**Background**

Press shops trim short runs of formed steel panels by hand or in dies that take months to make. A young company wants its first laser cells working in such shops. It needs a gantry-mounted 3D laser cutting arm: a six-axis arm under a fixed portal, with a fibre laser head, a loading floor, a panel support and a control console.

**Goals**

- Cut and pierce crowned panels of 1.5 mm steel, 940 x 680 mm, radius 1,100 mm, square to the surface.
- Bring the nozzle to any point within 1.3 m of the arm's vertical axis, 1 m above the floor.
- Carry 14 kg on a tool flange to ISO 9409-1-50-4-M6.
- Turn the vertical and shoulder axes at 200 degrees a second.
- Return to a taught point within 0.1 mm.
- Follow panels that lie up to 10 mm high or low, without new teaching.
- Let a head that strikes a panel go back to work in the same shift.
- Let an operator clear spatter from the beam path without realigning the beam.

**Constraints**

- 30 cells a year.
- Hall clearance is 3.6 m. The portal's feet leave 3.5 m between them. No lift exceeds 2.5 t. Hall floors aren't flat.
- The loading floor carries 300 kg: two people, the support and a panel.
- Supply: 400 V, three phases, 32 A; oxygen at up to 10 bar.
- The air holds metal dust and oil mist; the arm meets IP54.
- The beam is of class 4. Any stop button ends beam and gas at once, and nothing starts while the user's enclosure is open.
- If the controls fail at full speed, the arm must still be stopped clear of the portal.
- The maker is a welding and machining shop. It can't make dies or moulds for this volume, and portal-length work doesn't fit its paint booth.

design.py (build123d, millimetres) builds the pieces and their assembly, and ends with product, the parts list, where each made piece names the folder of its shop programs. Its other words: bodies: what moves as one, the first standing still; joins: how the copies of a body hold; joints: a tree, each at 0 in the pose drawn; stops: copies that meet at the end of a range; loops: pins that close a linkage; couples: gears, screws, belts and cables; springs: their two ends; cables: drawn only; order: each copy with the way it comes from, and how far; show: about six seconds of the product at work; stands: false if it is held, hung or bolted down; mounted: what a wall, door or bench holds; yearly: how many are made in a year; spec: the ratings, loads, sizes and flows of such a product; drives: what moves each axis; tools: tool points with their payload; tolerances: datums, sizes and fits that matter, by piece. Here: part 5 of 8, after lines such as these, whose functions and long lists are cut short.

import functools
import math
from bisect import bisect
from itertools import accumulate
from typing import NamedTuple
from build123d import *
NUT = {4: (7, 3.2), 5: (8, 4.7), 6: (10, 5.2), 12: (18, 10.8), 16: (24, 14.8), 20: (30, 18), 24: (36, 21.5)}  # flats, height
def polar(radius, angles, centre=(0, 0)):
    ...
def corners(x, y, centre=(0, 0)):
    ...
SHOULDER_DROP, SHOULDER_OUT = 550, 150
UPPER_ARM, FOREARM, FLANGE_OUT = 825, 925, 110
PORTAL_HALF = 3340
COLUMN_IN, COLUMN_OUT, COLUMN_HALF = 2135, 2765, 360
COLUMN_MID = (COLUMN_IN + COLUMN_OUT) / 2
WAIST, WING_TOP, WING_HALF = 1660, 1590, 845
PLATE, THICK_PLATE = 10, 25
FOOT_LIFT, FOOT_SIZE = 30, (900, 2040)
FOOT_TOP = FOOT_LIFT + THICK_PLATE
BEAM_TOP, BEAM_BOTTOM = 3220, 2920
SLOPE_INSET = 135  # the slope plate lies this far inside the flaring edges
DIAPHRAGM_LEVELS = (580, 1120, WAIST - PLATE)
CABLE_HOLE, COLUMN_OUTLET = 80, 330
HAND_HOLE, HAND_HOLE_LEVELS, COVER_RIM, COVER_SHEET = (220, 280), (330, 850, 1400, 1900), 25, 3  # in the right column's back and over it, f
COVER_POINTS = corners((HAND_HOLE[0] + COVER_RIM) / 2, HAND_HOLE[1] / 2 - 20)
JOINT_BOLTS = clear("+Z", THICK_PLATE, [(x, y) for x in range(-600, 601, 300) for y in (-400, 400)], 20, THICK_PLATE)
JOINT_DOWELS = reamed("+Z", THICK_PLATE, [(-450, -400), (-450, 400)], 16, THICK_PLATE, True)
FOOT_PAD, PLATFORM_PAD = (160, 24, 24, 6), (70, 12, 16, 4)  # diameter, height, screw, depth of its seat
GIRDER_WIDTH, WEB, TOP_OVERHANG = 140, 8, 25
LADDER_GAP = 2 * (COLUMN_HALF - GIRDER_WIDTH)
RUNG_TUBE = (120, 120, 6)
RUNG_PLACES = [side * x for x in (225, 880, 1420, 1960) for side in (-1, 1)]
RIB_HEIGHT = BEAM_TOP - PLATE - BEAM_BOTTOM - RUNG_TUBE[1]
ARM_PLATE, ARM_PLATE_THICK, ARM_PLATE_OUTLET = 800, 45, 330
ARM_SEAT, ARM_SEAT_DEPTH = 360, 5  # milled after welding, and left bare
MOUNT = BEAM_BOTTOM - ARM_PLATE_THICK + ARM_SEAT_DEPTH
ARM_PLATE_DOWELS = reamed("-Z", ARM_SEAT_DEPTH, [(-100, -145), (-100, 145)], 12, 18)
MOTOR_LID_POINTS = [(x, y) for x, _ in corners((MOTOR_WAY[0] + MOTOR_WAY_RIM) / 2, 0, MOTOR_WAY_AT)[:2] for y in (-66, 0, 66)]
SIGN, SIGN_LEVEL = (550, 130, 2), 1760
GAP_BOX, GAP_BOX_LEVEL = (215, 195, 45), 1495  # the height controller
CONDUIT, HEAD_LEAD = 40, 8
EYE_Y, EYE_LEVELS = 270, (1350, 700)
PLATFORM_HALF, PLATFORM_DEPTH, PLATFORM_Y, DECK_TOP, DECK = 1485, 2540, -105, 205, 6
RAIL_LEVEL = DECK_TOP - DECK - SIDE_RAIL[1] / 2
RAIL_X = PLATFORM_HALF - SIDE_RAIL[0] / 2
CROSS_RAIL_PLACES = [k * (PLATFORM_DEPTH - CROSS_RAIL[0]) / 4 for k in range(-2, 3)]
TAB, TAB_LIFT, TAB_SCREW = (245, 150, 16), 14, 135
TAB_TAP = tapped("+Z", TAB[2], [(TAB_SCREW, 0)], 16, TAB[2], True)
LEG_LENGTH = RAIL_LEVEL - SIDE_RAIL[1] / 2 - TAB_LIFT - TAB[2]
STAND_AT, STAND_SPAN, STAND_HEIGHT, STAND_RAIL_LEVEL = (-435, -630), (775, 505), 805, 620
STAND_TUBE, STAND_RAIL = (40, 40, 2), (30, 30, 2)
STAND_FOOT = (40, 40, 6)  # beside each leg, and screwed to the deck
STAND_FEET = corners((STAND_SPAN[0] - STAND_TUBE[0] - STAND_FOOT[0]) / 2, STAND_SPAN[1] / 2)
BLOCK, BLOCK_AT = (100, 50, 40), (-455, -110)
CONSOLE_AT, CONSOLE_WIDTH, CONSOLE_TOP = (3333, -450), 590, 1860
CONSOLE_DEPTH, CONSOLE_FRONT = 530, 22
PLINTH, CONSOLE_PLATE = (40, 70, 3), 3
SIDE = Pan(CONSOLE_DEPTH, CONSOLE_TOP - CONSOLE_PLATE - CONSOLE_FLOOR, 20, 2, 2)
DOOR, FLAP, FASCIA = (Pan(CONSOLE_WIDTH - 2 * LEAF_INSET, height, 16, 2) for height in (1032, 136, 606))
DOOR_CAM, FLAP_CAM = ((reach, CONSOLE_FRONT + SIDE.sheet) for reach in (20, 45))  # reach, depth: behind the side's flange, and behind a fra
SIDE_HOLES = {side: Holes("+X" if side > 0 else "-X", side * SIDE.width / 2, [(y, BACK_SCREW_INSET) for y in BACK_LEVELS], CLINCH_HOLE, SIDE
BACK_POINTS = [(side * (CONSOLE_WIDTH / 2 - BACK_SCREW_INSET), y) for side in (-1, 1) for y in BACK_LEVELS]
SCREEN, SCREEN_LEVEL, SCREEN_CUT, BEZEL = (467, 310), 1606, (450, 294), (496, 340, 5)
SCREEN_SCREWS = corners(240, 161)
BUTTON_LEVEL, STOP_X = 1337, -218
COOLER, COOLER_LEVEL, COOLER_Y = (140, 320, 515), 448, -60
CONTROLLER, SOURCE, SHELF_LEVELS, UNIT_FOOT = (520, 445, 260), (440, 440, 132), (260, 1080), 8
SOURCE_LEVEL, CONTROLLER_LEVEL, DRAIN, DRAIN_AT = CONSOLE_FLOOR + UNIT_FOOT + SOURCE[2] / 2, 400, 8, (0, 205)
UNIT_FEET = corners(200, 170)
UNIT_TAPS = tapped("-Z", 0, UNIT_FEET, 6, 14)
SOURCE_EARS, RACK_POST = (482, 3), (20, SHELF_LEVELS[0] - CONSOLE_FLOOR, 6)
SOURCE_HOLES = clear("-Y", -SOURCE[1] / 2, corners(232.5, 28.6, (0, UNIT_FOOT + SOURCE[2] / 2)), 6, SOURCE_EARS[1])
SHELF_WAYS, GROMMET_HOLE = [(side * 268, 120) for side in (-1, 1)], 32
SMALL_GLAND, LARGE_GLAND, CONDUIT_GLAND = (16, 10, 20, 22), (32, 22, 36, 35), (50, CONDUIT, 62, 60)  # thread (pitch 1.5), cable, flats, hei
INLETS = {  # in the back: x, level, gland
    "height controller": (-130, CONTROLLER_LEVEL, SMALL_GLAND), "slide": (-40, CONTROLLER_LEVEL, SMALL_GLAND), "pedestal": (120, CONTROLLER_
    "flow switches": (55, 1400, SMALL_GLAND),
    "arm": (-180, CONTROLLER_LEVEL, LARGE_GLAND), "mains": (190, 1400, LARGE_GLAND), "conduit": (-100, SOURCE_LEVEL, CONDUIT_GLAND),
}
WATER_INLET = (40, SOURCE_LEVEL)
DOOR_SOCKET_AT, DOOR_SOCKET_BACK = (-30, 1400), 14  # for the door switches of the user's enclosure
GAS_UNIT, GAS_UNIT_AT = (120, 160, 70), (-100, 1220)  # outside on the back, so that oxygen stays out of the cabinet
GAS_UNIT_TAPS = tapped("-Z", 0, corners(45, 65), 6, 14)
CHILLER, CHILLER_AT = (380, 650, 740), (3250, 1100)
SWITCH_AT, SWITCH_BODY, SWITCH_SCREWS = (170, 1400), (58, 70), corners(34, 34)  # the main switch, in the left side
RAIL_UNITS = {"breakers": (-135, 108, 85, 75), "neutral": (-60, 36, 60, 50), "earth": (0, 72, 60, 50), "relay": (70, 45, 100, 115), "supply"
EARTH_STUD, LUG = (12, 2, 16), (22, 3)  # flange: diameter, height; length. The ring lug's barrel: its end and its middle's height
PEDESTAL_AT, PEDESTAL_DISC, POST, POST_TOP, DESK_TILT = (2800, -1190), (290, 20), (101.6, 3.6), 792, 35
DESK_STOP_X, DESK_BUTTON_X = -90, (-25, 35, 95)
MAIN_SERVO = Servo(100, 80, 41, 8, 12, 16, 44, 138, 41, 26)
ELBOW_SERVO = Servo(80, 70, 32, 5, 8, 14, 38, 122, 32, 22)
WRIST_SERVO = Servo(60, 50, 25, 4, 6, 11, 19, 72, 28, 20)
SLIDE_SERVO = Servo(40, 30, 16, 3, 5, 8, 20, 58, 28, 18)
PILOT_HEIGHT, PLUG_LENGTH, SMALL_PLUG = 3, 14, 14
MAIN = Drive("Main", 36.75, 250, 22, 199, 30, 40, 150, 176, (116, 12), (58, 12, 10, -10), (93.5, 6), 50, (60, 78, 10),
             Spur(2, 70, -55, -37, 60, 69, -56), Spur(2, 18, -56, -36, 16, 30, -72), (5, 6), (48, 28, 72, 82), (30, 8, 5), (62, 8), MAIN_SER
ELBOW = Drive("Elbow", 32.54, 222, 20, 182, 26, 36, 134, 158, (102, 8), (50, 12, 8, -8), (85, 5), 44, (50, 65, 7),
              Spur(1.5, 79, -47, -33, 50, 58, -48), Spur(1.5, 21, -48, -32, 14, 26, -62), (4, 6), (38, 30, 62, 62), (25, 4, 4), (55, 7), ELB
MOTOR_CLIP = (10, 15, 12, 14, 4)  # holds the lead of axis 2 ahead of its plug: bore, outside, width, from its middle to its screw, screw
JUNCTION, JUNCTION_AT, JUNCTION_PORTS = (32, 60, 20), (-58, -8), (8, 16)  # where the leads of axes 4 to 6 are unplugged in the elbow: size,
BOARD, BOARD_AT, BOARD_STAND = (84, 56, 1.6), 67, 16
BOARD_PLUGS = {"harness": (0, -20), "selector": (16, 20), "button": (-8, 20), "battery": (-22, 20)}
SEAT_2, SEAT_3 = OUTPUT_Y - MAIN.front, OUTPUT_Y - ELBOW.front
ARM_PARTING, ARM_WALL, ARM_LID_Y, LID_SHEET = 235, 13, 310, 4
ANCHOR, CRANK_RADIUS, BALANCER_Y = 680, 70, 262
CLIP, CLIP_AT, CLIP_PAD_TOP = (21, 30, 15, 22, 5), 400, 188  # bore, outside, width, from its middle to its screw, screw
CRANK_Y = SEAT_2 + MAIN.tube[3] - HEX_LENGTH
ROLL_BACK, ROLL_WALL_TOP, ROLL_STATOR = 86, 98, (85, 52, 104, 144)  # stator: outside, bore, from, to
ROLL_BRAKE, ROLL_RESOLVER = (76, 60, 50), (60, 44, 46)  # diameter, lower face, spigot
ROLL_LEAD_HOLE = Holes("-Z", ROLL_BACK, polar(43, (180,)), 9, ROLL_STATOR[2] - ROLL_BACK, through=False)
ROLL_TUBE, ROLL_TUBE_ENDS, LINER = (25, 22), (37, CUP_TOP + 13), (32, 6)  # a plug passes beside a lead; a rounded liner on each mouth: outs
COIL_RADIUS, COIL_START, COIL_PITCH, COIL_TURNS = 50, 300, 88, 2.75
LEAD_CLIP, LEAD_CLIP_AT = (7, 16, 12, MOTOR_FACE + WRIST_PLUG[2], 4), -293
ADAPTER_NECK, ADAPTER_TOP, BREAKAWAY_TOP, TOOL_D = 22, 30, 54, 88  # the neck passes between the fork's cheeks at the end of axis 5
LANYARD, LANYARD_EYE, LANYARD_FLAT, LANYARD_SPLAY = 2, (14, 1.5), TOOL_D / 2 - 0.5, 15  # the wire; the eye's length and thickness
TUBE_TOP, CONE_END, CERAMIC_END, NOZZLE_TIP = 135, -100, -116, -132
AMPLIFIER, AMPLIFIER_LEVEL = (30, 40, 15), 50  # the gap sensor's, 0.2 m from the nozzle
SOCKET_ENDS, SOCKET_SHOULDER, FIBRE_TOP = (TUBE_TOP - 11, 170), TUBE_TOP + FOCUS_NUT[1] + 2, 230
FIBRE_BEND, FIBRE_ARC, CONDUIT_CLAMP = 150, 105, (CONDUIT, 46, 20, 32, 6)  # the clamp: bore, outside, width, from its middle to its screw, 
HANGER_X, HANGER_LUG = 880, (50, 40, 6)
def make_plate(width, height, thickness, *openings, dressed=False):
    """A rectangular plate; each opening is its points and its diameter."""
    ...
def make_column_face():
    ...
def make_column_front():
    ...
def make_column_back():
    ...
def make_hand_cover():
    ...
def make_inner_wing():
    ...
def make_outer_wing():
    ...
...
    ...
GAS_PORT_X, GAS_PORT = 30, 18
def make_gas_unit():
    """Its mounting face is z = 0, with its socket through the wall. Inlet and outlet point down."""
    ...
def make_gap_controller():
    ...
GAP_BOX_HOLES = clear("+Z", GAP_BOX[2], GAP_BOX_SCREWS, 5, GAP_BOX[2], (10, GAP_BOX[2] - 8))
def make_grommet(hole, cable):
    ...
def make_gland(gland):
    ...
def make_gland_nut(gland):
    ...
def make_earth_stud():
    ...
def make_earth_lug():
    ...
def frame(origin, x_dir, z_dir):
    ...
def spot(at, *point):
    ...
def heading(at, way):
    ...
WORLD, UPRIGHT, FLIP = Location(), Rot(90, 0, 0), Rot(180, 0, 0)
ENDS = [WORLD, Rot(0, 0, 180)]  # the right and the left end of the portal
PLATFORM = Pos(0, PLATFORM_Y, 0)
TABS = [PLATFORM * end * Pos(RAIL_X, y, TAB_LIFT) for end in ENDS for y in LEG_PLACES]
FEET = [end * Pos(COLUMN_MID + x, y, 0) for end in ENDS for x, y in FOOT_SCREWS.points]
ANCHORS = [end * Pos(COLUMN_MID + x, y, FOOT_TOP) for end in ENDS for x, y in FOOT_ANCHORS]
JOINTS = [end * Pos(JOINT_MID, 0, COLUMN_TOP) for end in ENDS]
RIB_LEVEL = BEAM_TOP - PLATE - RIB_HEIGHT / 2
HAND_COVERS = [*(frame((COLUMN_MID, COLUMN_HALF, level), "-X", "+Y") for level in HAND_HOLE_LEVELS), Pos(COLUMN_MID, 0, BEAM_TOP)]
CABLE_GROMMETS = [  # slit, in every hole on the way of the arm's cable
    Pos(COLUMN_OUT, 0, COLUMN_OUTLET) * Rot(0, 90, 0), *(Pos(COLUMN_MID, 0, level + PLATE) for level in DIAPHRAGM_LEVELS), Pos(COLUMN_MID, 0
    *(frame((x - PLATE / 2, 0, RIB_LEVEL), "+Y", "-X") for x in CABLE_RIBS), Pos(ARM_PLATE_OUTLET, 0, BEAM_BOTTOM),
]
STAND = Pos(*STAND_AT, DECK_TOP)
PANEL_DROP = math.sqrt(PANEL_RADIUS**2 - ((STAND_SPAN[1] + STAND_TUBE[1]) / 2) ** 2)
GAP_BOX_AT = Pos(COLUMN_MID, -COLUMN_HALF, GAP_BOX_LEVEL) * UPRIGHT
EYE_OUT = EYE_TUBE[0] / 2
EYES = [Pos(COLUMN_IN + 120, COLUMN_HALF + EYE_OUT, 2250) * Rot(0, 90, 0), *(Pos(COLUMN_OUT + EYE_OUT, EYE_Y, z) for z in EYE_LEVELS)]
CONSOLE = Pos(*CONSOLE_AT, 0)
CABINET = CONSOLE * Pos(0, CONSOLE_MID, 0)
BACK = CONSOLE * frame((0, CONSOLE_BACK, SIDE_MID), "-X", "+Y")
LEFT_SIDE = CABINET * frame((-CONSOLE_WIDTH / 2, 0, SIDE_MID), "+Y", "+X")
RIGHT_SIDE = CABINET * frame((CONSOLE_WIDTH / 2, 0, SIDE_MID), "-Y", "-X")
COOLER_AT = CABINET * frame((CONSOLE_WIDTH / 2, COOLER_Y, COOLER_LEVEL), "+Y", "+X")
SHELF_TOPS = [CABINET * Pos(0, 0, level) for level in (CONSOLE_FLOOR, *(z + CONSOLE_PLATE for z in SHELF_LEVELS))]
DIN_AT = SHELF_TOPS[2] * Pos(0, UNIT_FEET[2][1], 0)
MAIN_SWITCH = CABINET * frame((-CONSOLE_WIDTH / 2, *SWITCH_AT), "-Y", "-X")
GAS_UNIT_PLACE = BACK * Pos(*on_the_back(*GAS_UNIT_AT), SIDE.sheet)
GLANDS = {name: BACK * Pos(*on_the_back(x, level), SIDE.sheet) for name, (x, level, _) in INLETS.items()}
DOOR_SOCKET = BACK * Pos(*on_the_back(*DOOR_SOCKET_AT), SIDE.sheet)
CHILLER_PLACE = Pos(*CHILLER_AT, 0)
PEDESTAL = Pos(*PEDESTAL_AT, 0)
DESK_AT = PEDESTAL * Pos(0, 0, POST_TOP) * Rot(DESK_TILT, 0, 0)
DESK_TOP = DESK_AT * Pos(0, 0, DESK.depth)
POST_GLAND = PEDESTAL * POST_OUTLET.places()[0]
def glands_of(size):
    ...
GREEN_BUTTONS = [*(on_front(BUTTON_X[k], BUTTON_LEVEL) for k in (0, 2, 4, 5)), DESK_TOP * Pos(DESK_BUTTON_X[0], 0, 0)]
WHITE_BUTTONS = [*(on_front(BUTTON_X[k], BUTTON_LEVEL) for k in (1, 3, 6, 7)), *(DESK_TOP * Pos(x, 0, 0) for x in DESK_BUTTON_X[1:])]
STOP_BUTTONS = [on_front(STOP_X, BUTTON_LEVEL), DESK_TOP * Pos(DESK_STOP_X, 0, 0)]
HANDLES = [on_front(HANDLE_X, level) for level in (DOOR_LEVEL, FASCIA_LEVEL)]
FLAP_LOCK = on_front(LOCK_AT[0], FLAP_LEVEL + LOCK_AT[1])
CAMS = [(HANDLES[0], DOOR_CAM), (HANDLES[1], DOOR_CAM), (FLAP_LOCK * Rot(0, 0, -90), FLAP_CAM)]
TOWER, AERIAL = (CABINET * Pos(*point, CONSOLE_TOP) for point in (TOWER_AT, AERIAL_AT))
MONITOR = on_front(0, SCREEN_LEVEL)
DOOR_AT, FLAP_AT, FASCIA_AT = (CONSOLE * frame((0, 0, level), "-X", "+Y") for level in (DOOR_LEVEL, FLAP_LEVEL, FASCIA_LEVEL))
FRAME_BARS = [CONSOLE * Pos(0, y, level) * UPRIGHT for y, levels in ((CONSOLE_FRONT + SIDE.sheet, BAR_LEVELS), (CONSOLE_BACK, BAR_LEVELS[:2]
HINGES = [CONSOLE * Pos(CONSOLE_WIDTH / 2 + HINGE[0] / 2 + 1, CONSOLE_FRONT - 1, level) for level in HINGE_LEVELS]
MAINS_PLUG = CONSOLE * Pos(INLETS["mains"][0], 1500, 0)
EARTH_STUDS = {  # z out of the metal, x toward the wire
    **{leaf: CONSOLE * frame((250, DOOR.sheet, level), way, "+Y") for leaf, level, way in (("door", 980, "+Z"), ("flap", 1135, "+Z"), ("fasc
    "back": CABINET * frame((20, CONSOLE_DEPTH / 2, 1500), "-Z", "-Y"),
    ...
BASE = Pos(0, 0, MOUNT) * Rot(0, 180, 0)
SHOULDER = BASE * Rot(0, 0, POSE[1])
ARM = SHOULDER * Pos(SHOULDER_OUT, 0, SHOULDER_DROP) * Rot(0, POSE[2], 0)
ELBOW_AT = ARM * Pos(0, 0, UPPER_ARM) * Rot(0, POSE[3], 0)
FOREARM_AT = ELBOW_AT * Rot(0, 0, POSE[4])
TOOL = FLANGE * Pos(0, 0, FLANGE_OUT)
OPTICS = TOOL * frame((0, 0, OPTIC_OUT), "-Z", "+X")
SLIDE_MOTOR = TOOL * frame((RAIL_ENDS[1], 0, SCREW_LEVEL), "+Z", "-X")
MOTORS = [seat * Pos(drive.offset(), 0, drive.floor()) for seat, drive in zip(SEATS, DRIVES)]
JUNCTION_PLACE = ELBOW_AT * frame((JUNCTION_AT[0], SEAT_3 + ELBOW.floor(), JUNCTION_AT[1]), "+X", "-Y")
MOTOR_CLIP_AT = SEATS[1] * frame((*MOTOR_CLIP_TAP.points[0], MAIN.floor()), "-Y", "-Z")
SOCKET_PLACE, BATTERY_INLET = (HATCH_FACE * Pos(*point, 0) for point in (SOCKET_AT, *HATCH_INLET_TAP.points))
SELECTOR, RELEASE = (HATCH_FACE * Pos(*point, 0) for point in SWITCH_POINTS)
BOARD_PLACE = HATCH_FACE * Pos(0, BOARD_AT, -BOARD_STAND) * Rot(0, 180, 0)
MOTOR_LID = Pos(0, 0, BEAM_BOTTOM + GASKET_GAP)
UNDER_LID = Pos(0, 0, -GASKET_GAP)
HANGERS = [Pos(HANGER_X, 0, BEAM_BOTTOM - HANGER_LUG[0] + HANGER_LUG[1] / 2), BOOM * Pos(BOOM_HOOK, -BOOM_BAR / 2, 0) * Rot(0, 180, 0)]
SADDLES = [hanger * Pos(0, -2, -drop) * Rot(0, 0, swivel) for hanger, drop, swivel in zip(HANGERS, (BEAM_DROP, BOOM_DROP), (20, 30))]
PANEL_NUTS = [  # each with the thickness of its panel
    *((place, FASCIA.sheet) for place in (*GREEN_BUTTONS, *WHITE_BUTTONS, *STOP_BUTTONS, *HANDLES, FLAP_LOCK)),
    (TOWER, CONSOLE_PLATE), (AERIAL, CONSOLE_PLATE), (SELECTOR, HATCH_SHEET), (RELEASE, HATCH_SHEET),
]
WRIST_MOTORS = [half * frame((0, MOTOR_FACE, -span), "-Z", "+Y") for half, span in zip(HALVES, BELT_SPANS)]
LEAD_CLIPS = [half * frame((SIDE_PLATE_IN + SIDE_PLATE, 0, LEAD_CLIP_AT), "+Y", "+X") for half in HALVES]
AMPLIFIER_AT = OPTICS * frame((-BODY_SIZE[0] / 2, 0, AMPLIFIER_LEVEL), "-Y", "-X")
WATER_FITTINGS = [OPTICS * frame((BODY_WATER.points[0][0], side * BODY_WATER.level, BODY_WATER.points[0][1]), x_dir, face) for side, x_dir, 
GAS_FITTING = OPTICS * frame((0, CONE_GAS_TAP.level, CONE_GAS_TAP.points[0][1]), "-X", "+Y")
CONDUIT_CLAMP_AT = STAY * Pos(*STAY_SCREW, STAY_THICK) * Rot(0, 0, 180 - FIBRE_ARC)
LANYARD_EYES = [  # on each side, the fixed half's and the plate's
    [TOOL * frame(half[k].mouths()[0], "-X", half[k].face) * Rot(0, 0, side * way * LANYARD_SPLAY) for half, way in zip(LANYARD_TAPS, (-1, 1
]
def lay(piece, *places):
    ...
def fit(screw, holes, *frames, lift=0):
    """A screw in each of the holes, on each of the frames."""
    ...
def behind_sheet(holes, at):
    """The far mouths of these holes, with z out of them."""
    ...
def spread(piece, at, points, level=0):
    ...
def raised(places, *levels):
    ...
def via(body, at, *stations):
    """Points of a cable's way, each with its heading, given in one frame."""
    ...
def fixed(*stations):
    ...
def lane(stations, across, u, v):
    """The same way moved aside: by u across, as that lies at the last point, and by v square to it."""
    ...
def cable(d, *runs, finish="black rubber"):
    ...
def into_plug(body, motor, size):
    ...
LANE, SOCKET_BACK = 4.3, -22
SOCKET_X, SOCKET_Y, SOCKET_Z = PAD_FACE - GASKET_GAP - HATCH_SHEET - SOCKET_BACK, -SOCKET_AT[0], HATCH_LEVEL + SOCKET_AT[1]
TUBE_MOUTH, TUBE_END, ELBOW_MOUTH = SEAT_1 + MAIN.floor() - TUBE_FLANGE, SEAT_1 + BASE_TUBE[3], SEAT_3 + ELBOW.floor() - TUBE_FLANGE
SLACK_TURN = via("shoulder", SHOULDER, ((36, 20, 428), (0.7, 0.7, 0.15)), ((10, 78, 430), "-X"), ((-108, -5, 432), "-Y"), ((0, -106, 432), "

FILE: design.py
TRUNK = [  # the leads of axes 3 to 6, through the three hollow drives
    *via("frame", BASE, ((SOCKET_X, SOCKET_Y + 4, SOCKET_Z), "+X"), ((-60, 12, SOCKET_Z), (1, -0.2, 0)), ((0, 5.5, SOCKET_Z + 62), "+Z"), ((0, 5.5, TUBE_MOUTH), "+Z"), ((0, 5.5, TUBE_END), "+Z")),
    *SLACK_TURN,
    *via("shoulder", SHOULDER, ((90, -104, 442), (1, 0.1, 0.3)), ((SHOULDER_OUT, -80, 502), (0.1, 0.2, 1)), ((SHOULDER_OUT, -30, SHOULDER_DROP), "+Y"),
         ((SHOULDER_OUT, SEAT_2 + MAIN.floor(), SHOULDER_DROP), "+Y"), ((SHOULDER_OUT, CRANK_Y + 15, SHOULDER_DROP), "+Y")),
    *via("upper arm", ARM, ((0, 240, 35), "+Z"), ((0, 208, 135), "+Z"), *(((0, CLIP_PAD_TOP + CLIP[1] / 2, CLIP_AT + z), "+Z") for z in (-20, 20)), ((0, 207, 560), "+Z"),
         *(((48, 207, z), "+Z") for z in (ANCHOR - 10, ANCHOR + 40)),
         ((24, 238, UPPER_ARM - 42), (-0.5, 0.15, 0.85)), ((0, SEAT_3 + ELBOW.tube[3], UPPER_ARM), "-Y")),
    *via("elbow", ELBOW_AT, ((0, ELBOW_MOUTH, 0), "-Y")),
]


def trunk(x, z):
    return lane(TRUNK, heading(ELBOW_AT, "+X"), x * LANE, z * LANE)


def junction_port(side, row, way):
    """side: 1 for the trunk, -1 for the leads that go on."""
    return via("elbow", JUNCTION_PLACE, ((side * JUNCTION_PORTS[0], row * JUNCTION_PORTS[1], JUNCTION[2] + PLUG_LENGTH), way))


def to_junction(x, z, row):
    """The trunk's lead in that lane turns back into its socket."""
    level = SEAT_3 + ELBOW.floor() - JUNCTION[2] - PLUG_LENGTH
    start, end = Vector(x * LANE, level, z * LANE), Vector(JUNCTION_AT[0] + JUNCTION_PORTS[0], level, JUNCTION_AT[1] + row * JUNCTION_PORTS[1])
    apex = (start + end) / 2 - Vector(0, (end - start).length / 2, 0)
    return cable(7, trunk(x, z), via("elbow", ELBOW_AT, (tuple(start), "-Y"), (tuple(apex), tuple(end - start))), junction_port(1, row, "-Z"))


def coil():
    slope = COIL_PITCH / (2 * math.pi)
    turns = [(polar(COIL_RADIUS, (90 * k,))[0], COIL_START + COIL_PITCH * k / 4) for k in range(round(4 * COIL_TURNS) + 1)]
    return [((5, -30, COIL_START - 26), (0.85, -0.25, 0.4)), *(((x, y, z), (-y, x, slope)) for (x, y), z in turns)]


def wrist_lead(k, side):
    z, half = JUNCTION_AT[1] - k * JUNCTION_PORTS[1], FOREARM_AT * Rot(0, 0, 180 * k)
    return cable(
        7, junction_port(-1, -k, "+Z"),
        via("elbow", ELBOW_AT, ((-66, 2 - 8 * k, z), "-Y"), ((-41, -24 - 8 * k, z), "+X"), ((side * LANE, 0, ROLL_TUBE_ENDS[0] - 5), "+Z")),
        via("forearm", half, ((LANE, 0, ROLL_TUBE_ENDS[1] + 3), "+Z"), *coil()),
        via("forearm", LEAD_CLIPS[k], ((LEAD_CLIP[3], -LEAD_CLIP[2], LEAD_CLIP[1] / 2), "+Y")),
        into_plug("forearm", WRIST_MOTORS[k], WRIST_SERVO),
    )


def to_board(plug):
    return via("frame", BOARD_PLACE, ((*BOARD_PLUGS[plug], BOARD[2]), "-Z"))


ROLL_LEAD = via("elbow", ELBOW_AT, ((-58, 0, 40), (0.25, 0, 1)), ((*ROLL_LEAD_HOLE.points[0], ROLL_BACK), "+Z"), ((*ROLL_LEAD_HOLE.points[0], ROLL_STATOR[2]), "+Z"))
ARM_CABLES = [
    cable(10, via("frame", BASE, ((SOCKET_X, SOCKET_Y, SOCKET_Z - 45), "+X"), ((-70, -20, 85), (0.45, -0.9, 0)), ((-10, -95, 105), (0.9, -0.4, 0.2)), ((48, -104, 115), "+X")), into_plug("frame", MOTORS[0], MAIN_SERVO)),
    cable(10, via("frame", BASE, ((SOCKET_X, SOCKET_Y - 11, SOCKET_Z), "+X"), ((-62, -4.5, SOCKET_Z), (1, -0.2, 0)), ((0, -11, SOCKET_Z + 62), "+Z"), ((0, -11, TUBE_MOUTH), "+Z"), ((0, -11, TUBE_END), "+Z")),
          lane(SLACK_TURN, heading(SHOULDER, "-Y"), 17, 0), via("shoulder", SHOULDER, ((130, -112, 434), (1, 0.3, 0)), ((205, -30, 456), (0, 1, 0.2))),
          via("shoulder", MOTOR_CLIP_AT, *(((MOTOR_CLIP[3], y, MOTOR_CLIP[1] / 2), "-Y") for y in (8, -8))),
          via("shoulder", SHOULDER, ((68, 2, 462), (-0.3, -1, -0.3)), ((62, -33, 452), "-Y")), into_plug("shoulder", MOTORS[1], MAIN_SERVO)),
    cable(8, trunk(1, -1), via("elbow", ELBOW_AT, ((45, 0, -10), (0.8, -0.55, -0.2)), ((84, -34, -45), (0, -0.2, -1))), into_plug("elbow", MOTORS[2], ELBOW_SERVO)),
    to_junction(-1, 1, 1), to_junction(1, 1, 0), to_junction(-1, -1, -1),
    cable(7, junction_port(-1, 1, "+Z"), ROLL_LEAD),
    cable(3, via("elbow", ELBOW_AT, ((-46, 0, ROLL_BACK), "-Z"), ((-50, 16, 45), (0, 0.6, -0.8)), ((-38, 25, 34), (0.95, 0.3, 0)), ((-22, 26, ROLL_BRAKE[1]), "+Z"))),
    cable(3, via("elbow", ELBOW_AT, ((-46, 0, ROLL_BACK), "-Z"), ((-50, -14, 42), (0, -0.4, -0.9)), ((-35, -18, 26), "+X"), ((-19, -18, ROLL_RESOLVER[1]), "+Z"))),
    wrist_lead(0, 1),
    wrist_lead(1, -1),
    cable(6, via("frame", SOCKET_PLACE, ((0, 35, SOCKET_BACK), "-Z"), ((13, 56, -52), (0.54, 0.84, 0))), to_board("harness")),
    cable(5, via("frame", SELECTOR, ((0, 0, PANEL_NECK[0][1]), "-Z"), ((-18, 66, -92), (-0.3, 0.95, 0))), to_board("selector")),
    cable(4, via("frame", RELEASE, ((0, 0, PANEL_NECK[0][1]), "-Z"), ((-6, 46, -70), (-0.15, 1, 0))), to_board("button")),
    cable(4, via("frame", BATTERY_INLET, ((0, 0, -14), "-Z"), ((18, 33, -58), "+Y"), ((12, 130, -58), "+Y")), to_board("battery")),
]


def leads_through(mouth):
    """Where the arm's leads cross a tube's mouth, and their diameters."""
    near = [((mouth.inverse() * Pos(*point)).position, lead["d"]) for lead in ARM_CABLES for _, point, _ in lead["through"]]
    return [((round(at.X, 1), round(at.Y, 1)), d) for at, d in near if at.length < 15]


UNIT_BACK, UNIT_TOP = CONTROLLER[1] / 2, SHELF_LEVELS[0] + CONSOLE_PLATE + UNIT_FOOT + CONTROLLER[2]


def in_console(*stations):
    return via("frame", CABINET, *stations)


def out_of(name, inside=CONSOLE_DEPTH / 2 + SIDE.sheet - UNIT_BACK):
    """Outward through a gland in the console's back."""
    return via("frame", GLANDS[name], ((0, 0, -inside), "+Z"), ((0, 0, INLETS[name][2][3]), "+Z"))


def backward(stations):
    return [[body, point, [-c for c in way]] for body, point, way in reversed(stations)]


def through(eye, way, body="frame"):
    return via(body, eye, ((0, 0, 0), way))


CONDUIT_RUN = [  # it holds the fibre, the two water tubes, the gas hose and the gap sensor's lead
    *fixed(((3019, 350, 125), (-0.97, -0.25, 0)), ((COLUMN_OUT + EYE_OUT, EYE_Y, 325), "+Z")),
    *through(EYES[2], "+Z"), *through(EYES[1], "+Z"),
    *fixed(((COLUMN_OUT + EYE_OUT, COLUMN_HALF + EYE_OUT, 1680), "+Z"), ((2660, COLUMN_HALF + EYE_OUT, 2090), (-0.6, 0, 0.8))),
    *through(EYES[0], "-Z"),
    *fixed(((2000, 395, 2290), (-1, 0, -0.1)), ((1768, 350, 2100), (-0.7, -0.15, -0.7)), ((1508, 280, 1965), (-1, -0.3, 0)), ((1225, 150, 2117), (-0.65, -0.3, 0.7))),
    *through(SADDLES[0], "-X"),
    *fixed(((675, -130, 2033), (-0.4, -0.25, -0.9)), ((390, -260, 1802), (-1, -0.3, 0)), ((40, -310, 1975), (-0.85, -0.2, 0.5))),
    *through(SADDLES[1], "-X", "shoulder"),
    *via("shoulder", WORLD, ((-110, -760, 1920), (0.55, -0.25, -0.8))),
    *via("forearm", WORLD, ((-80, -820, 1645), (-0.35, -0.45, -0.85)), ((-240, -900, 1550), (-1, -0.2, 0.05))),
    *via("head", CONDUIT_CLAMP_AT, ((CONDUIT_CLAMP[3], 0, CONDUIT_CLAMP[1] / 2), "+Y")),
]
CONDUIT_START = out_of("conduit", (CONSOLE_DEPTH - SOURCE[1]) / 2 + SIDE.sheet)
BESIDE_CONDUIT = lane(CONDUIT_RUN[:-3], (0, 1, 0), 0, (CONDUIT + HEAD_LEAD) / 2 + 0.5)


def hose(d, fitting, start, *stations):
    """From the conduit's end down the head to a fitting."""
    return cable(d, via("head", OPTICS, ((*start, FIBRE_TOP - 12), "-Z"), *stations), via("head", fitting, ((0, 2 * d + 2, d + 2), "-Y")))


def lanyard(first, second):
    end = (LANYARD_EYE[0], 0, LANYARD + 0.2)
    start, finish = Vector(spot(first, *end)), Vector(spot(second, *end))
    apex = (start + finish) / 2 + Vector(heading(TOOL, "-X")) * 0.65 * (finish - start).length
    return cable(LANYARD, via("flange", first, (end, "+X")), via("flange", WORLD, (tuple(apex), tuple(finish - start))), via("flange", second, (end, "-X")), finish="steel")


HEAD_CABLES = [
    cable(CONDUIT, CONDUIT_START, CONDUIT_RUN, via("head", OPTICS, ((0, 0, FIBRE_TOP), "-Z"))),
    *(lanyard(*eyes) for eyes in LANYARD_EYES),
    cable(HEAD_LEAD, out_of("slide"), fixed(((3285, 290, 300), (-0.2, 0.5, -0.85)), ((3200, 385, 140), (-0.9, 0.2, -0.35))), BESIDE_CONDUIT,
          via("forearm", WORLD, ((-105, -800, 1560), (-0.3, -0.2, -0.9)), ((-267, -850, 1460), (-1, 0, 0)), ((-440, -810, 1475), (-0.9, 0.3, 0.3))),
          via("flange", SLIDE_MOTOR, ((0, -35, -SLIDE_SERVO.length() - 50), "+Y")), into_plug("flange", SLIDE_MOTOR, SLIDE_SERVO)),
    cable(4, via("flange", SLIDE_MOTOR, ((0, -8, 7 - SLIDE_SERVO.length() - PLUG_LENGTH), "-Y"), ((-10, -34, -80), "+Z"), ((-26, -42, 60), "+Z")), via("flange", TOOL, ((32, -30.2, BREAKAWAY_TOP - 6), (-0.73, 0.68, 0)))),
    hose(6, WATER_FITTINGS[0], (-12, 17), ((-21, 38, 120), "-Z")),
    hose(6, WATER_FITTINGS[1], (-12, -17), ((-21, -38, 120), "-Z")),
    hose(8, GAS_FITTING, (4, 21), ((0, 38, 120), "-Z")),
    cable(3, via("head", OPTICS, ((-21, -4, FIBRE_TOP - 12), "-Z"), ((-35, 0, 120), "-Z")), via("head", AMPLIFIER_AT, ((0, AMPLIFIER[1] / 2, AMPLIFIER[2] / 2), "-Y"))),
    cable(3, via("head", AMPLIFIER_AT, ((10, -AMPLIFIER[1] / 2, AMPLIFIER[2] / 2), "-Y")), via("head", OPTICS, ((-38, -14, -30), "-Z"), ((-6, -28, -96), (0.3, 0, -1)), ((0, -10.9, CERAMIC_END + 3.5), "+Y"))),
]


def up_the_column(y, top):
    return fixed(((COLUMN_OUT + 10, y, COLUMN_OUTLET), "-X"), ((COLUMN_MID + 110, y, COLUMN_OUTLET), "-X"), ((COLUMN_MID, y, COLUMN_OUTLET + 110), "+Z"), ((COLUMN_MID, y, top), "+Z"))


CELL_CABLES = [
    cable(20, via("frame", MAIN_SWITCH, ((0, 0, -SWITCH_BODY[1]), "-Z")), in_console(((INLETS["mains"][0] - 80, *SWITCH_AT), "+X")), out_of("mains", 14),
          in_console(*(((INLETS["mains"][0], y, level), way) for y, level, way in ((410, 1290, "-Z"), (420, 160, "-Z"), (570, 10, "+Y")))), via("frame", MAINS_PLUG, ((0, 0, 35), "+Y"))),
    # The arm's cable is drawn in from the hood's end, and its cores are landed in the console afterwards.
    cable(22, out_of("arm"), fixed(((3135, 228, 305), (-0.25, 0, -1)), ((3060, 225, 130), (-0.8, 0, -0.6)), ((2940, 110, 90), (-0.6, -0.75, 0.2)), ((2865, 20, 240), (-0.3, -0.2, 0.9))), up_the_column(12, RIB_LEVEL - 100),
          fixed(((COLUMN_MID - 100, 0, RIB_LEVEL), "-X"), ((ARM_PLATE_OUTLET + 100, 0, RIB_LEVEL), "-X"), ((ARM_PLATE_OUTLET, 0, RIB_LEVEL - 100), "-Z"), ((ARM_PLATE_OUTLET, 0, MOUNT + 5), "-Z")),
          via("frame", SOCKET_PLACE, ((0, 0, HOOD_TOP), "-Z"))),
    cable(10, out_of("height controller"), fixed(((3195, 190, 325), "-Z"), ((3165, 195, 110), (-0.4, 0, -0.9)), ((3080, 190, 50), (-1, -0.2, 0)), ((2965, 110, 60), (-0.55, -0.8, 0.2)), ((2875, -5, 230), (-0.3, -0.2, 0.9))), up_the_column(-12, GAP_BOX_LEVEL - 100),
          fixed(((COLUMN_MID, -112, GAP_BOX_LEVEL), "-Y"), ((COLUMN_MID, -COLUMN_HALF, GAP_BOX_LEVEL), "-Y"))),
    cable(10, out_of("pedestal"), fixed(((3450, 330, 250), (0, 0.6, -0.8)), ((3250, 500, 20), (-1, 0.1, -0.1)), ((2860, 250, 5), "-Y"), ((2860, -720, 5), "-Y"), ((2938, -965, 5), "-Y")),
          via("frame", PEDESTAL, ((85, 150, 25), (-1, -0.1, 0.3))), via("frame", POST_GLAND, ((0, 0, SMALL_GLAND[3]), "-Z"), ((0, 0, -8), "-Z")),
          via("frame", PEDESTAL, ((0, 0, 100), "+Z"), ((0, 0, POST_TOP - 60), "+Z")),
          via("frame", DESK_AT, ((-25, 0, 25), (-1, 0, 0.6))), via("frame", STOP_BUTTONS[1], ((10, 0, -34), "-X"))),
]


def plug_of(place, body="frame"):
    """Out of the back of a part in a 22 mm hole."""
    return via(body, place, ((0, 0, PANEL_NECK[0][1]), "-Z"))


def to_monitor(x, y):
    return via("fascia", MONITOR, ((x, y, -50), "+Z"))


def terminal(unit, x=0, y=0):
    """Up out of a unit on the rail."""
    middle, _, _, height = RAIL_UNITS[unit]
    return via("frame", DIN_AT, ((middle + x, y, height), "+Z"))


def arch(d, first, second, rise, **finish):
    """Joins two ways that both end upward."""
    start, end = Vector(first[-1][1]), Vector(second[-1][1])
    middle, across = (start + end) / 2, end - start
    return cable(d, first, fixed(((middle.X, middle.Y, max(start.Z, end.Z) + rise), (across.X, across.Y, 0))), backward(second), **finish)

def up_the_way(side, x, y, *levels):
    """Through the shelves' grommets."""
    return in_console(*(((side * SHELF_WAYS[1][0] + x, SHELF_WAYS[1][1] + y, level), "+Z") for level in levels))


def from_controller(side, x, y, top):
    return in_console(((side * (SHELF_WAYS[1][0] - 40) + x, SHELF_WAYS[1][1] + y, UNIT_TOP), "+Z")) + up_the_way(side, x, y, UNIT_TOP + 140, top)


def over_the_hinge(x, y, level):
    """Up beside the fascia's hinges, where a lead twists as the leaf swings."""
    return in_console(((x, y, level), "+Z")) + via("fascia", CABINET, ((x, y - 10, level + 90), "+Z"))


def slack_loop(x, level):
    """Hangs behind the fascia and ends upward. It pays out as the leaf swings right back."""
    return in_console(((x, FRONT_Y + SLACK_BACK, level + SLACK_BEND), "-Z"), ((x, FRONT_Y + SLACK_BACK - SLACK_BEND, level), "-Y"), ((x, FRONT_Y + SLACK_BACK - 2 * SLACK_BEND, level + SLACK_BEND), "+Z"))


def lug(name, body="frame"):
    return via(body, EARTH_STUDS[name], ((LUG[0], 0, EARTH_STUD[1] + LUG[1] + 0.5), "+X"))


WAY_TOP, FRONT_Y = SHELF_LEVELS[1] + 30, -CONSOLE_DEPTH / 2
SLACK_BACK, SLACK_BEND = 190, 45  # how far behind the front a loop comes down, and its radius
SOURCE_SIDE = (SOURCE[0] / 2, SHELF_WAYS[1][1] - 5)
CONSOLE_CABLES = [
    cable(14, via("frame", MAIN_SWITCH, ((0, -SWITCH_BODY[0] / 2, -50), "-Y")), in_console(((-215, 20, 1290), (0.35, -1, 0))), backward(terminal("breakers", -35, 30))),
    arch(12, terminal("breakers", -35, -25), from_controller(-1, 0, -4.5, WAY_TOP), 90),
    arch(8, terminal("breakers", 5, 30), in_console(((*SOURCE_SIDE, SOURCE_LEVEL + 25), "+X")) + up_the_way(1, 0, -5, SOURCE_LEVEL + 52, WAY_TOP), 110),
    arch(8, terminal("breakers", 22, 30), via("frame", COOLER_AT, ((0, 160, 0), "-Z")) + in_console(((SHELF_WAYS[1][0], COOLER_Y + 40, 650), (0, 0.8, 0.6))) + up_the_way(1, 0, 5, 820, WAY_TOP), 135),
    arch(6, terminal("breakers", 22, -25), terminal("supply", -15, -45), 70),
    arch(6, terminal("supply", -15, 0), terminal("relay", 12, 0), 30),
    arch(6, terminal("supply", 0, 45), from_controller(-1, 6.5, 3, WAY_TOP), 60),
    arch(8, terminal("relay", -12, 35), from_controller(-1, 0, 6, WAY_TOP), 30),
    arch(5, terminal("relay", -12, 15), in_console(((-SOURCE_SIDE[0], SHELF_WAYS[0][1] + 3, SOURCE_LEVEL + 25), "-X")) + up_the_way(-1, -7, 3, SOURCE_LEVEL + 80, WAY_TOP), 45),  # the laser's interlock
    cable(6, terminal("relay", 12, -18), via("frame", DOOR_SOCKET, ((0, 0, -110), "+Z"), ((0, 0, -DOOR_SOCKET_BACK), "+Z"))),
    cable(6, in_console(((CONTROLLER[0] / 2, SHELF_WAYS[1][1] + 5, CONTROLLER_LEVEL), "+X"), ((CONTROLLER[0] / 2 + 20, SHELF_WAYS[1][1] + 5, CONTROLLER_LEVEL - 20), "-Z")),
          backward(up_the_way(1, 2, 5, SOURCE_LEVEL, SHELF_LEVELS[0] + 25)), in_console(((SOURCE_SIDE[0], SHELF_WAYS[1][1] + 5, SOURCE_LEVEL - 29), "-X"))),
    cable(5, terminal("relay", 12, 35), in_console(((10, -20, 1270), (-0.3, 1, 0))), via("frame", GAS_UNIT_PLACE, ((4, 0, -12), "+Z"))),
    cable(5, from_controller(1, -7, 0, WAY_TOP), in_console(((150, 140, 1200), "-X"), ((-50, 160, GAS_UNIT_AT[1]), (-1, 0.3, 0))), via("frame", GAS_UNIT_PLACE, ((-4, 0, -12), "+Z"))),
    cable(5, from_controller(1, 7, 0, WAY_TOP), over_the_hinge(262, FRONT_Y + 55, 1340), via("fascia", MONITOR, ((235, -110, -95), (-0.7, 0.7, 0))), to_monitor(205, -80)),
    cable(6, terminal("supply", 15, 0), in_console(((195, FRONT_Y + 145, 1370), (0.7, 0.7, 0))), slack_loop(240, 1275), over_the_hinge(250, FRONT_Y + 55, 1340), via("fascia", MONITOR, ((220, -130, -95), (-0.7, 0.7, 0))), to_monitor(190, -105)),
    cable(6, terminal("relay", 0, -35), in_console(((130, FRONT_Y + 50, 1262), "+X"), ((240, FRONT_Y + 40, 1262), "+X")), via("fascia", CABINET, ((265, FRONT_Y + 35, 1287), "+Z"), ((240, FRONT_Y + 40, 1312), "-X"), ((STOP_X + 45, FRONT_Y + 60, 1308), "-X")),
          backward(plug_of(STOP_BUTTONS[0], "fascia"))),
    *(cable(4, plug_of(button, "fascia"), via("fascia", button, ((0, 75, -110), "+Y")), to_monitor(spot(button, 0, 0, 0)[0] - CONSOLE_AT[0], -120)) for button in (*GREEN_BUTTONS[:4], *WHITE_BUTTONS[:4])),
    cable(5, plug_of(TOWER), in_console(((-150, FRONT_Y + 75, 1765), "+X"), ((120, FRONT_Y + 75, 1765), "+X")), slack_loop(190, 1530), to_monitor(190, 30)),
    cable(5, plug_of(AERIAL), slack_loop(205, 1530), to_monitor(205, 30)),
    *(cable(3, via("frame", DESK_TOP, ((a + 10, 0, -34), "+X"), ((b - 10, 0, -34), "+X"))) for a, b in zip(DESK_BUTTON_X, DESK_BUTTON_X[1:])),
    cable(3, via("frame", DESK_TOP, ((DESK_STOP_X + 10, 0, -22), "+X"), ((DESK_BUTTON_X[0] - 10, 0, -22), "+X"))),
]

EARTH, NEUTRAL = {"finish": "#86b02c plastic"}, {"finish": "#2f62b4 plastic"}


def core(lead, unit, x, y, **finish):
    """A core that leaves its lead's sheath above the breakers, for a terminal block."""
    middle, _, _, height = RAIL_UNITS["breakers"]
    start, end = Vector(middle + lead[0], lead[1], height + 12), Vector(RAIL_UNITS[unit][0] + x, y, height + 12)
    across = (end - start).normalized()
    return cable(3, via("frame", DIN_AT, *((tuple(point), tuple(across)) for point in (start, end - across * 25))), backward(terminal(unit, x, y)), **finish)


LOADS = [(5, 30), (22, 30), (42, 30), (22, -25)]  # on the breakers: laser source, cooler, chiller, power supply
CORES = [
    core((-35, 30), "neutral", -15, 10, **NEUTRAL),
    *(core(lead, "neutral", 6 * k - 3, math.copysign(22 - 6 * k, lead[1]), **NEUTRAL) for k, lead in enumerate(LOADS)),
    *(core(lead, "earth", x, math.copysign(26, lead[1]), **EARTH) for lead, x in zip((*LOADS, (-35, -25)), (-33, -27, -9, -33, -27))),
]
EARTH_WIRES = [
    cable(6, via("frame", MAIN_SWITCH, ((0, -SWITCH_BODY[0] / 2, -25), "-Y")), in_console(((-170, 30, 1200), (0.7, -1, 0))), backward(terminal("earth", -18, 20)), **EARTH),
    cable(5, lug("cabinet"), in_console(((RAIL_UNITS["earth"][0], -100, 1130), (0, -0.5, 1)), ((RAIL_UNITS["earth"][0], -130, 1160), "-Y")), backward(terminal("earth", 0, 15)), **EARTH),
    cable(4, lug("back"), in_console(((10, 60, 1240), (0, -1, -0.4))), backward(terminal("earth", 18, 20)), **EARTH),
    *(cable(4, lug(leaf, leaf), in_console(*slack, ((120, FRONT_Y + 22, 1215 + rise), "-X"), ((0, FRONT_Y + 45, 1215 + rise), (-1, 0.6, -0.3))), backward(terminal("earth", way_in, -20)), **EARTH)
      for leaf, slack, rise, way_in in (
          ("door", [((240, FRONT_Y + 6, 1078), "+Z")], 0, 18),
          ("flap", [((240, FRONT_Y + 12, 1200), (-0.6, 0, 0.8))], 6, 0),
          ("fascia", [((200, FRONT_Y + 20, 1265), (0, 0.4, -0.9)), ((220, FRONT_Y + 50, 1160), "-Z"), ((200, FRONT_Y + 50, 1140), "-X"), ((180, FRONT_Y + 45, 1160), "+Z"), ((178, FRONT_Y + 33, 1205), "+Z")], 12, -18))),
    cable(6, lug("to portal"), fixed(((3030, 110, 38), "-X"), ((2960, 10, 62), (-0.5, -0.85, 0))), backward(lug("portal")), **EARTH),
    cable(6, lug("to platform"), fixed(((3230, 190, 3), "+Y"), ((2990, 700, 3), "+Y"), ((2800, 1100, 3), "-X"), ((1980, 1100, 3), "-X"), ((1620, 920, 3), (-1, -0.3, 0))), backward(lug("platform")), **EARTH),
    cable(4, via("frame", PEDESTAL, ((0, 0, POST_TOP - 60), (0.2, 0, 1))), via("frame", DESK_AT, ((12, 0, 0), (0.3, 0, 1)), ((38, 0, 18), "+X")), backward(lug("pedestal")), **EARTH),  # the earth core, from where it leaves the pedestal's lead
]


def into_chiller(x, level):
    return via("frame", CHILLER_PLACE, ((x, -CHILLER[1] / 2, level), "+Y"))


def into_conduit(point, way):
    return via("frame", GLANDS["conduit"], (point, way))


BRANCH = CONDUIT_GLAND[2] / 2 - 0.5
SERVICES = [  # the chiller's supply, its switches and its two circuits, the cutting gas, and the gap sensor's lead
    cable(10, terminal("breakers", 42, 30), out_of("chiller", 60), in_console(((INLETS["chiller"][0], 520, 1150), "-Z")), into_chiller(150, 690)),
    cable(6, terminal("relay", -12, -10), out_of("flow switches", 60), in_console(((INLETS["flow switches"][0], 500, 1150), "-Z")), into_chiller(110, 690)),
    *(cable(10, in_console(*(((WATER_INLET[0] + x, y, WATER_INLET[1]), "+Y") for y in (SOURCE[1] / 2, CONSOLE_DEPTH / 2 + 20))), into_chiller(120 + 4 * x, 600), finish="#2f62b4 plastic") for x in (-5.5, 5.5)),
    *(cable(6, into_conduit((-BRANCH, 0, z), "-X"), in_console(((z / 2 - 40, 450, 260), (0, 1, 0.7))), into_chiller(20 + z, 600), finish="#2f62b4 plastic") for z in (40, 20)),
    cable(8, via("frame", GAS_UNIT_PLACE, ((0, -GAS_UNIT[1] / 2 - GAS_PORT, GAS_UNIT[2] / 2), "-Y")), into_conduit((0, BRANCH, GAS_UNIT[2] / 2), "-Y")),
    cable(3, into_conduit((BRANCH, 0, 30), "+X"), fixed(((3080, 150, 70), (-1, 0, -0.2)), ((2975, 95, 72), (-0.55, -0.8, 0.2)), ((2877, -16, 230), (-0.3, -0.2, 0.9))), up_the_column(-21, GAP_BOX_LEVEL - 100),
          fixed(*(((COLUMN_MID, y, GAP_BOX_LEVEL - 9), "-Y") for y in (-112, -COLUMN_HALF)))),
]


# ---------------------------------------------------------------- the assembly

if __name__ == "__main__":
    column_face, joint_plate, web, short_rail = make_column_face(), make_joint_plate(), make_web(), make_short_rail()
    along_x, along_y = frame((0, 0, 0), "+Y", "+X"), UPRIGHT
    assembly = Compound(children=[
        *lay(make_foot_plate(), *(end * Pos(COLUMN_MID, 0, FOOT_LIFT) for end in ENDS)),  # Foot plate
        *lay(column_face, *(ENDS[1] * Pos(0, y, 0) * UPRIGHT for y in (COLUMN_HALF, PLATE - COLUMN_HALF))),  # Column face
        Pos(0, COLUMN_HALF, 0) * UPRIGHT * make_column_back(),  # Column back-1
        *lay(make_hand_cover(), *HAND_COVERS),  # Hand cover
        *[screw for cover in HAND_COVERS for screw in spread(button_screw(6, 12), cover, COVER_POINTS, COVER_SHEET)],  # Cover screw
        Pos(0, PLATE - COLUMN_HALF, 0) * UPRIGHT * make_column_front(),  # Column front-1
        *lay(make_inner_wing(), *(end * Pos(COLUMN_IN, 0, 0) * along_x for end in ENDS)),  # Inner wing
        *lay(make_outer_wing(), *(end * Pos(COLUMN_OUT - PLATE, 0, 0) * along_x for end in ENDS)),  # Outer wing
        *lay(make_diaphragm(), *(end * Pos(COLUMN_MID, 0, z) for end in ENDS for z in DIAPHRAGM_LEVELS)),  # Diaphragm
        *lay(make_slope_plate(), *(end * Pos(COLUMN_OUT - SLOPE_INSET, 0, WAIST) * Rot(0, -SLOPE, 0) * Pos(SLOPE_LENGTH / 2, 0, 0) for end in ENDS)),  # Slope plate
        *lay(joint_plate, *JOINTS, *raised(JOINTS, THICK_PLATE)),  # Joint plate
        *lay(make_conduit_eye(), *EYES),  # Conduit eye
        *lay(make_eye_liner(), *EYES),  # Eye liner
        *lay(make_foot_pad(), *FEET),  # Foot pad
        *lay(set_screw(24, 150), *raised(FEET, FOOT_PAD[1] - FOOT_PAD[3] + 150)),  # Foot screw
        *lay(nut(24), *raised(FEET, FOOT_TOP)),  # Foot nut
        *lay(make_floor_anchor(20, FOOT_TOP, 30), *ANCHORS),  # Floor anchor
        *lay(ring(37, 21, 0, 3), *raised(ANCHORS, -THICK_PLATE - 3), *ANCHORS),  # Anchor washer
        *lay(nut(20), *raised(ANCHORS, -THICK_PLATE - 3 - NUT[20][1]), *raised(ANCHORS, 3)),  # Anchor nut
        *lay(make_grout(), *(end * Pos(COLUMN_MID, 0, 0) for end in ENDS)),  # Grout
        *lay(make_bottom_flange(), *(Pos(0, side * (COLUMN_HALF - GIRDER_WIDTH / 2), BEAM_BOTTOM) for side in (-1, 1))),  # Bottom flange
        *lay(web, *(end * Pos(0, y, (BEAM_TOP + BEAM_BOTTOM) / 2) * UPRIGHT for y in (LADDER_GAP / 2 + WEB, COLUMN_HALF) for end in ENDS)),  # Web
        *lay(make_rung(), *(Pos(x, 0, BEAM_BOTTOM + RUNG_TUBE[1] / 2) * along_y for x in RUNG_PLACES)),  # Rung
        *lay(make_rib(), *(Pos(x - PLATE / 2, 0, BEAM_TOP - PLATE - RIB_HEIGHT / 2) * along_x for x in RUNG_PLACES)),  # Rib
        *lay(make_end_plate(), *(end * Pos(PORTAL_HALF - PLATE, 0, (BEAM_TOP + BEAM_BOTTOM) / 2) * along_x for end in ENDS)),  # End plate
        Pos(0, 0, BEAM_TOP - PLATE) * make_top_plate(),  # Top plate-1
        Pos(0, 0, MOUNT - ARM_SEAT_DEPTH) * make_arm_plate(),  # Arm plate-1
        *spread(dowel(12, 30), WORLD, ARM_PLATE_DOWELS.points, MOUNT + ARM_PLATE_DOWELS.depth - 30),  # Base dowel
        MOTOR_LID * UNDER_LID * make_motor_gasket(),  # Motor gasket-1
        MOTOR_LID * make_motor_lid(),  # Motor lid-1
        *spread(button_screw(5, 12), MOTOR_LID, MOTOR_LID_POINTS, LID_SHEET),  # Motor lid screw
        HANGERS[0] * Pos(0, HANGER_LUG[2], 0) * UPRIGHT * make_hanger_lug(),  # Hanger lug-1
        *fit(dowel(16, 50), JOINT_DOWELS, *JOINTS, lift=-THICK_PLATE),  # Beam dowel
        *fit(hex_bolt(20, 80), JOINT_BOLTS, *JOINTS, lift=THICK_PLATE + 3),  # Beam bolt
        *fit(ring(37, 21, 0, 3), JOINT_BOLTS, *JOINTS, lift=THICK_PLATE),  # Beam washer
        *fit(nut(20), JOINT_BOLTS, *JOINTS, lift=-THICK_PLATE - NUT[20][1]),  # Beam nut
        *lay(make_sign(), *(Pos(side * COLUMN_MID, -COLUMN_HALF, SIGN_LEVEL) * UPRIGHT for side in (1, -1))),  # Sign
        GAP_BOX_AT * make_gap_controller(),  # Height controller-1
        *fit(cap_screw(5, 16), GAP_BOX_HOLES, GAP_BOX_AT),  # Height controller screw

        *lay(make_side_rail(), *(PLATFORM * end * Pos(RAIL_X, 0, RAIL_LEVEL) * along_y for end in ENDS)),  # Side rail
        *lay(make_rail_cap(), *(PLATFORM * end * Pos(side * RAIL_X, DECK - PLATFORM_DEPTH / 2, RAIL_LEVEL) * UPRIGHT for end in ENDS for side in (1, -1))),  # Rail cap
        *lay(make_cross_rail(), *(PLATFORM * Pos(0, y, RAIL_LEVEL) * along_x for y in CROSS_RAIL_PLACES)),  # Cross rail
        *lay(make_platform_leg(), *raised(TABS, TAB[2] + LEG_LENGTH / 2)),  # Platform leg
        *lay(make_foot_tab(), *TABS),  # Foot tab
        *lay(make_deck(), *(PLATFORM * end * Pos(PLATFORM_HALF / 2, 0, DECK_TOP - DECK) for end in ENDS)),  # Deck
        *lay(make_platform_pad(), *(tab * Pos(TAB_SCREW, 0, -TAB_LIFT) for tab in TABS)),  # Platform pad
        *lay(set_screw(16, 110), *(tab * Pos(TAB_SCREW, 0, PLATFORM_PAD[1] - PLATFORM_PAD[3] + 110 - TAB_LIFT) for tab in TABS)),  # Platform screw
        *fit(nut(16), TAB_TAP, *TABS),  # Platform nut
        *spread(make_stand_leg(), STAND, corners(STAND_SPAN[0] / 2, STAND_SPAN[1] / 2), STAND_HEIGHT / 2),  # Stand leg
        *lay(make_long_rail(), *(STAND * Pos(0, side * STAND_SPAN[1] / 2, STAND_RAIL_LEVEL) * along_x for side in (1, -1))),  # Long rail
        *lay(short_rail, *(STAND * Pos(side * STAND_SPAN[0] / 2, 0, z) * along_y for z in (STAND_RAIL_LEVEL, STAND_RAIL[1] / 2 + 5) for side in (1, -1))),  # Short rail
        *spread(make_stand_foot(), STAND, STAND_FEET),  # Stand foot
        *spread(cap_screw(8, 16), STAND, STAND_FEET, STAND_FOOT[2]),  # Stand screw
        STAND * Pos(0, 0, STAND_HEIGHT - PANEL_DROP) * make_work_panel(),  # Work panel-1
        Pos(*BLOCK_AT, DECK_TOP + BLOCK[2] / 2) * make_setting_block(),  # Setting block-1

        *lay(make_plinth_rail(), *(CABINET * Pos(0, side * (CONSOLE_DEPTH - PLINTH[0]) / 2, PLINTH[1] / 2) * along_x for side in (-1, 1))),  # Plinth rail
        *lay(make_plinth_tie(), *(CABINET * Pos(side * (CONSOLE_WIDTH - PLINTH[0]) / 2, 0, PLINTH[1] / 2) * along_y for side in (-1, 1))),  # Plinth tie
        CABINET * Pos(0, 0, PLINTH[1]) * make_console_floor(),  # Console floor-1
        LEFT_SIDE * make_left_side(),  # Left side-1
        RIGHT_SIDE * make_right_side(),  # Right side-1
        *lay(clinch_nut(), *behind_sheet(SIDE_HOLES[1], LEFT_SIDE), *behind_sheet(SIDE_HOLES[-1], RIGHT_SIDE)),  # Back nut
        *lay(make_frame_bar(), *FRAME_BARS),  # Frame bar
        CONSOLE * Pos(0, CONSOLE_FRONT, 0) * UPRIGHT * make_frame_seal(),  # Frame seal-1
        *lay(make_shelf(), *raised([CABINET], *SHELF_LEVELS)),  # Shelf
        CABINET * Pos(0, 0, CONSOLE_TOP - CONSOLE_PLATE) * make_console_roof(),  # Console roof-1
        DOOR_AT * make_door(),  # Door-1
        FLAP_AT * make_flap(),  # Flap-1
        FASCIA_AT * make_fascia(),  # Fascia-1
        *lay(make_hinge_half(1), *HINGES),  # Hinge knuckle
        *lay(make_hinge_half(-1), *HINGES),  # Hinge pin
        BACK * make_console_back(),  # Console back-1
        *spread(button_screw(4, 8), BACK, BACK_POINTS, SIDE.sheet),  # Back screw
        *lay(make_grommet(GROMMET_HOLE, 22), BACK * Pos(*on_the_back(*WATER_INLET), SIDE.sheet), GAP_BOX_AT * Pos(0, 0, -PLATE) * FLIP),  # Grommet
        *lay(make_gland(SMALL_GLAND), *glands_of(SMALL_GLAND), POST_GLAND),  # Small gland
        *lay(make_gland(LARGE_GLAND), *glands_of(LARGE_GLAND)),  # Large gland
        *lay(make_gland(CONDUIT_GLAND), *glands_of(CONDUIT_GLAND)),  # Conduit gland
        *lay(make_gland_nut(SMALL_GLAND), *raised(glands_of(SMALL_GLAND), -SIDE.sheet)),  # Small gland nut
        *lay(make_gland_nut(LARGE_GLAND), *raised(glands_of(LARGE_GLAND), -SIDE.sheet)),  # Large gland nut
        *lay(make_gland_nut(CONDUIT_GLAND), *raised(glands_of(CONDUIT_GLAND), -SIDE.sheet)),  # Conduit gland nut
        DOOR_SOCKET * make_door_socket(),  # Door socket-1
        DOOR_SOCKET * Pos(0, 0, -SIDE.sheet) * make_gland_nut(SMALL_GLAND),  # Door socket nut-1
        GAS_UNIT_PLACE * make_gas_unit(),  # Gas unit-1
        *fit(cap_screw(6, 12), GAS_UNIT_TAPS, GAS_UNIT_PLACE, lift=SIDE.sheet),  # Gas unit screw
        MAIN_SWITCH * make_main_switch(),  # Main switch-1
        *spread(button_screw(4, 12), MAIN_SWITCH, SWITCH_SCREWS, BEZEL[2]),  # Switch screw
        *spread(nut(4), MAIN_SWITCH, SWITCH_SCREWS, -SIDE.sheet - NUT[4][1]),  # Switch nut
        *lay(make_earth_stud(), *EARTH_STUDS.values()),  # Earth stud
        *lay(make_earth_lug(), *raised(EARTH_STUDS.values(), EARTH_STUD[1])),  # Earth lug
        *lay(lock_nut(), *raised(EARTH_STUDS.values(), EARTH_STUD[1] + 1)),  # Earth nut
        *lay(make_grommet(GROMMET_HOLE, 22), *(CABINET * Pos(*way, level + CONSOLE_PLATE) for level in SHELF_LEVELS for way in SHELF_WAYS)),  # Shelf grommet
        *lay(make_grommet(CABLE_HOLE, 50), *CABLE_GROMMETS),  # Column grommet
        SHELF_TOPS[1] * make_rack_unit(CONTROLLER, UNIT_TAPS),  # Arm controller-1
        *lay(make_rack_post(), *(SHELF_TOPS[0] * Pos(x, SOURCE_HOLES.level + SOURCE_EARS[1] + RACK_POST[2], 0) * UPRIGHT for x, _ in SOURCE_HOLES.points[:2])),  # Rack post
        SHELF_TOPS[0] * make_laser_source(),  # Laser source-1
        *fit(cap_screw(6, 12), SOURCE_HOLES, SHELF_TOPS[0]),  # Source screw
        *fit(cap_screw(6, 14), UNIT_TAPS, SHELF_TOPS[1], lift=CONSOLE_PLATE),  # Unit screw
        DIN_AT * make_din_rail(),  # Top-hat rail-1
        *spread(button_screw(6, 12), SHELF_TOPS[2], UNIT_FEET[2:], 1),  # Rail screw
        *spread(nut(6), SHELF_TOPS[2], UNIT_FEET[2:], -CONSOLE_PLATE - NUT[6][1]),  # Rail nut
        DIN_AT * make_rail_unit("breakers"),  # Breakers-1
        DIN_AT * make_rail_unit("neutral"),  # Neutral terminals-1
        DIN_AT * make_rail_unit("earth"),  # Earth terminals-1
        DIN_AT * make_rail_unit("relay"),  # Safety relay-1
        DIN_AT * make_rail_unit("supply"),  # Power supply-1
        COOLER_AT * make_cooler(),  # Cooler-1
        *fit(cap_screw(6, 12), COOLER_TAPS, COOLER_AT, lift=SIDE.sheet),  # Cooler screw
        MONITOR * make_monitor(),  # Monitor-1
        MONITOR * Pos(0, 0, BEZEL[2] - 2) * make_plate(*SCREEN, 2),  # Screen-1
        *spread(button_screw(4, 12), MONITOR, SCREEN_SCREWS, BEZEL[2]),  # Monitor screw
        *spread(nut(4), MONITOR, SCREEN_SCREWS, -FASCIA.sheet - NUT[4][1]),  # Monitor nut
        *lay(make_button(), *GREEN_BUTTONS),  # Green button
        *lay(make_button(), *WHITE_BUTTONS),  # White button
        *lay(make_stop_button(), *STOP_BUTTONS),  # Stop button
        *lay(ring(60, 22.2, 0, 1), *STOP_BUTTONS),  # Stop collar
        *lay(make_handle(), *HANDLES),  # Door handle
        *lay(make_handle_lever(), *HANDLES),  # Handle lever
        *lay(make_cam(DOOR_CAM), *HANDLES),  # Door cam
        FLAP_LOCK * make_flap_lock(),  # Flap lock-1
        CAMS[2][0] * make_lock_barrel(),  # Lock barrel-1
        CAMS[2][0] * make_cam(FLAP_CAM),  # Flap cam-1
        *lay(cap_screw(4, 12), *(at * Pos(0, 0, -depth - CAM_THICK) * FLIP for at, (_, depth) in CAMS)),  # Cam screw
        TOWER * make_tower_pole(),  # Tower pole-1
        TOWER * ring(TOWER_D, 0, TOWER_POLE, TOWER_POLE + TOWER_LAMP),  # Green lamp-1
        TOWER * ring(TOWER_D, 0, TOWER_POLE + TOWER_LAMP, TOWER_POLE + 2 * TOWER_LAMP),  # Amber lamp-1
        TOWER * ring(TOWER_D, 0, TOWER_POLE + 2 * TOWER_LAMP, TOWER_POLE + 3 * TOWER_LAMP),  # Red lamp-1
        AERIAL * make_aerial(),  # Aerial-1
        *lay(ring(29, 22, -8, 0), *(place * Pos(0, 0, -sheet) for place, sheet in PANEL_NUTS)),  # Panel nut
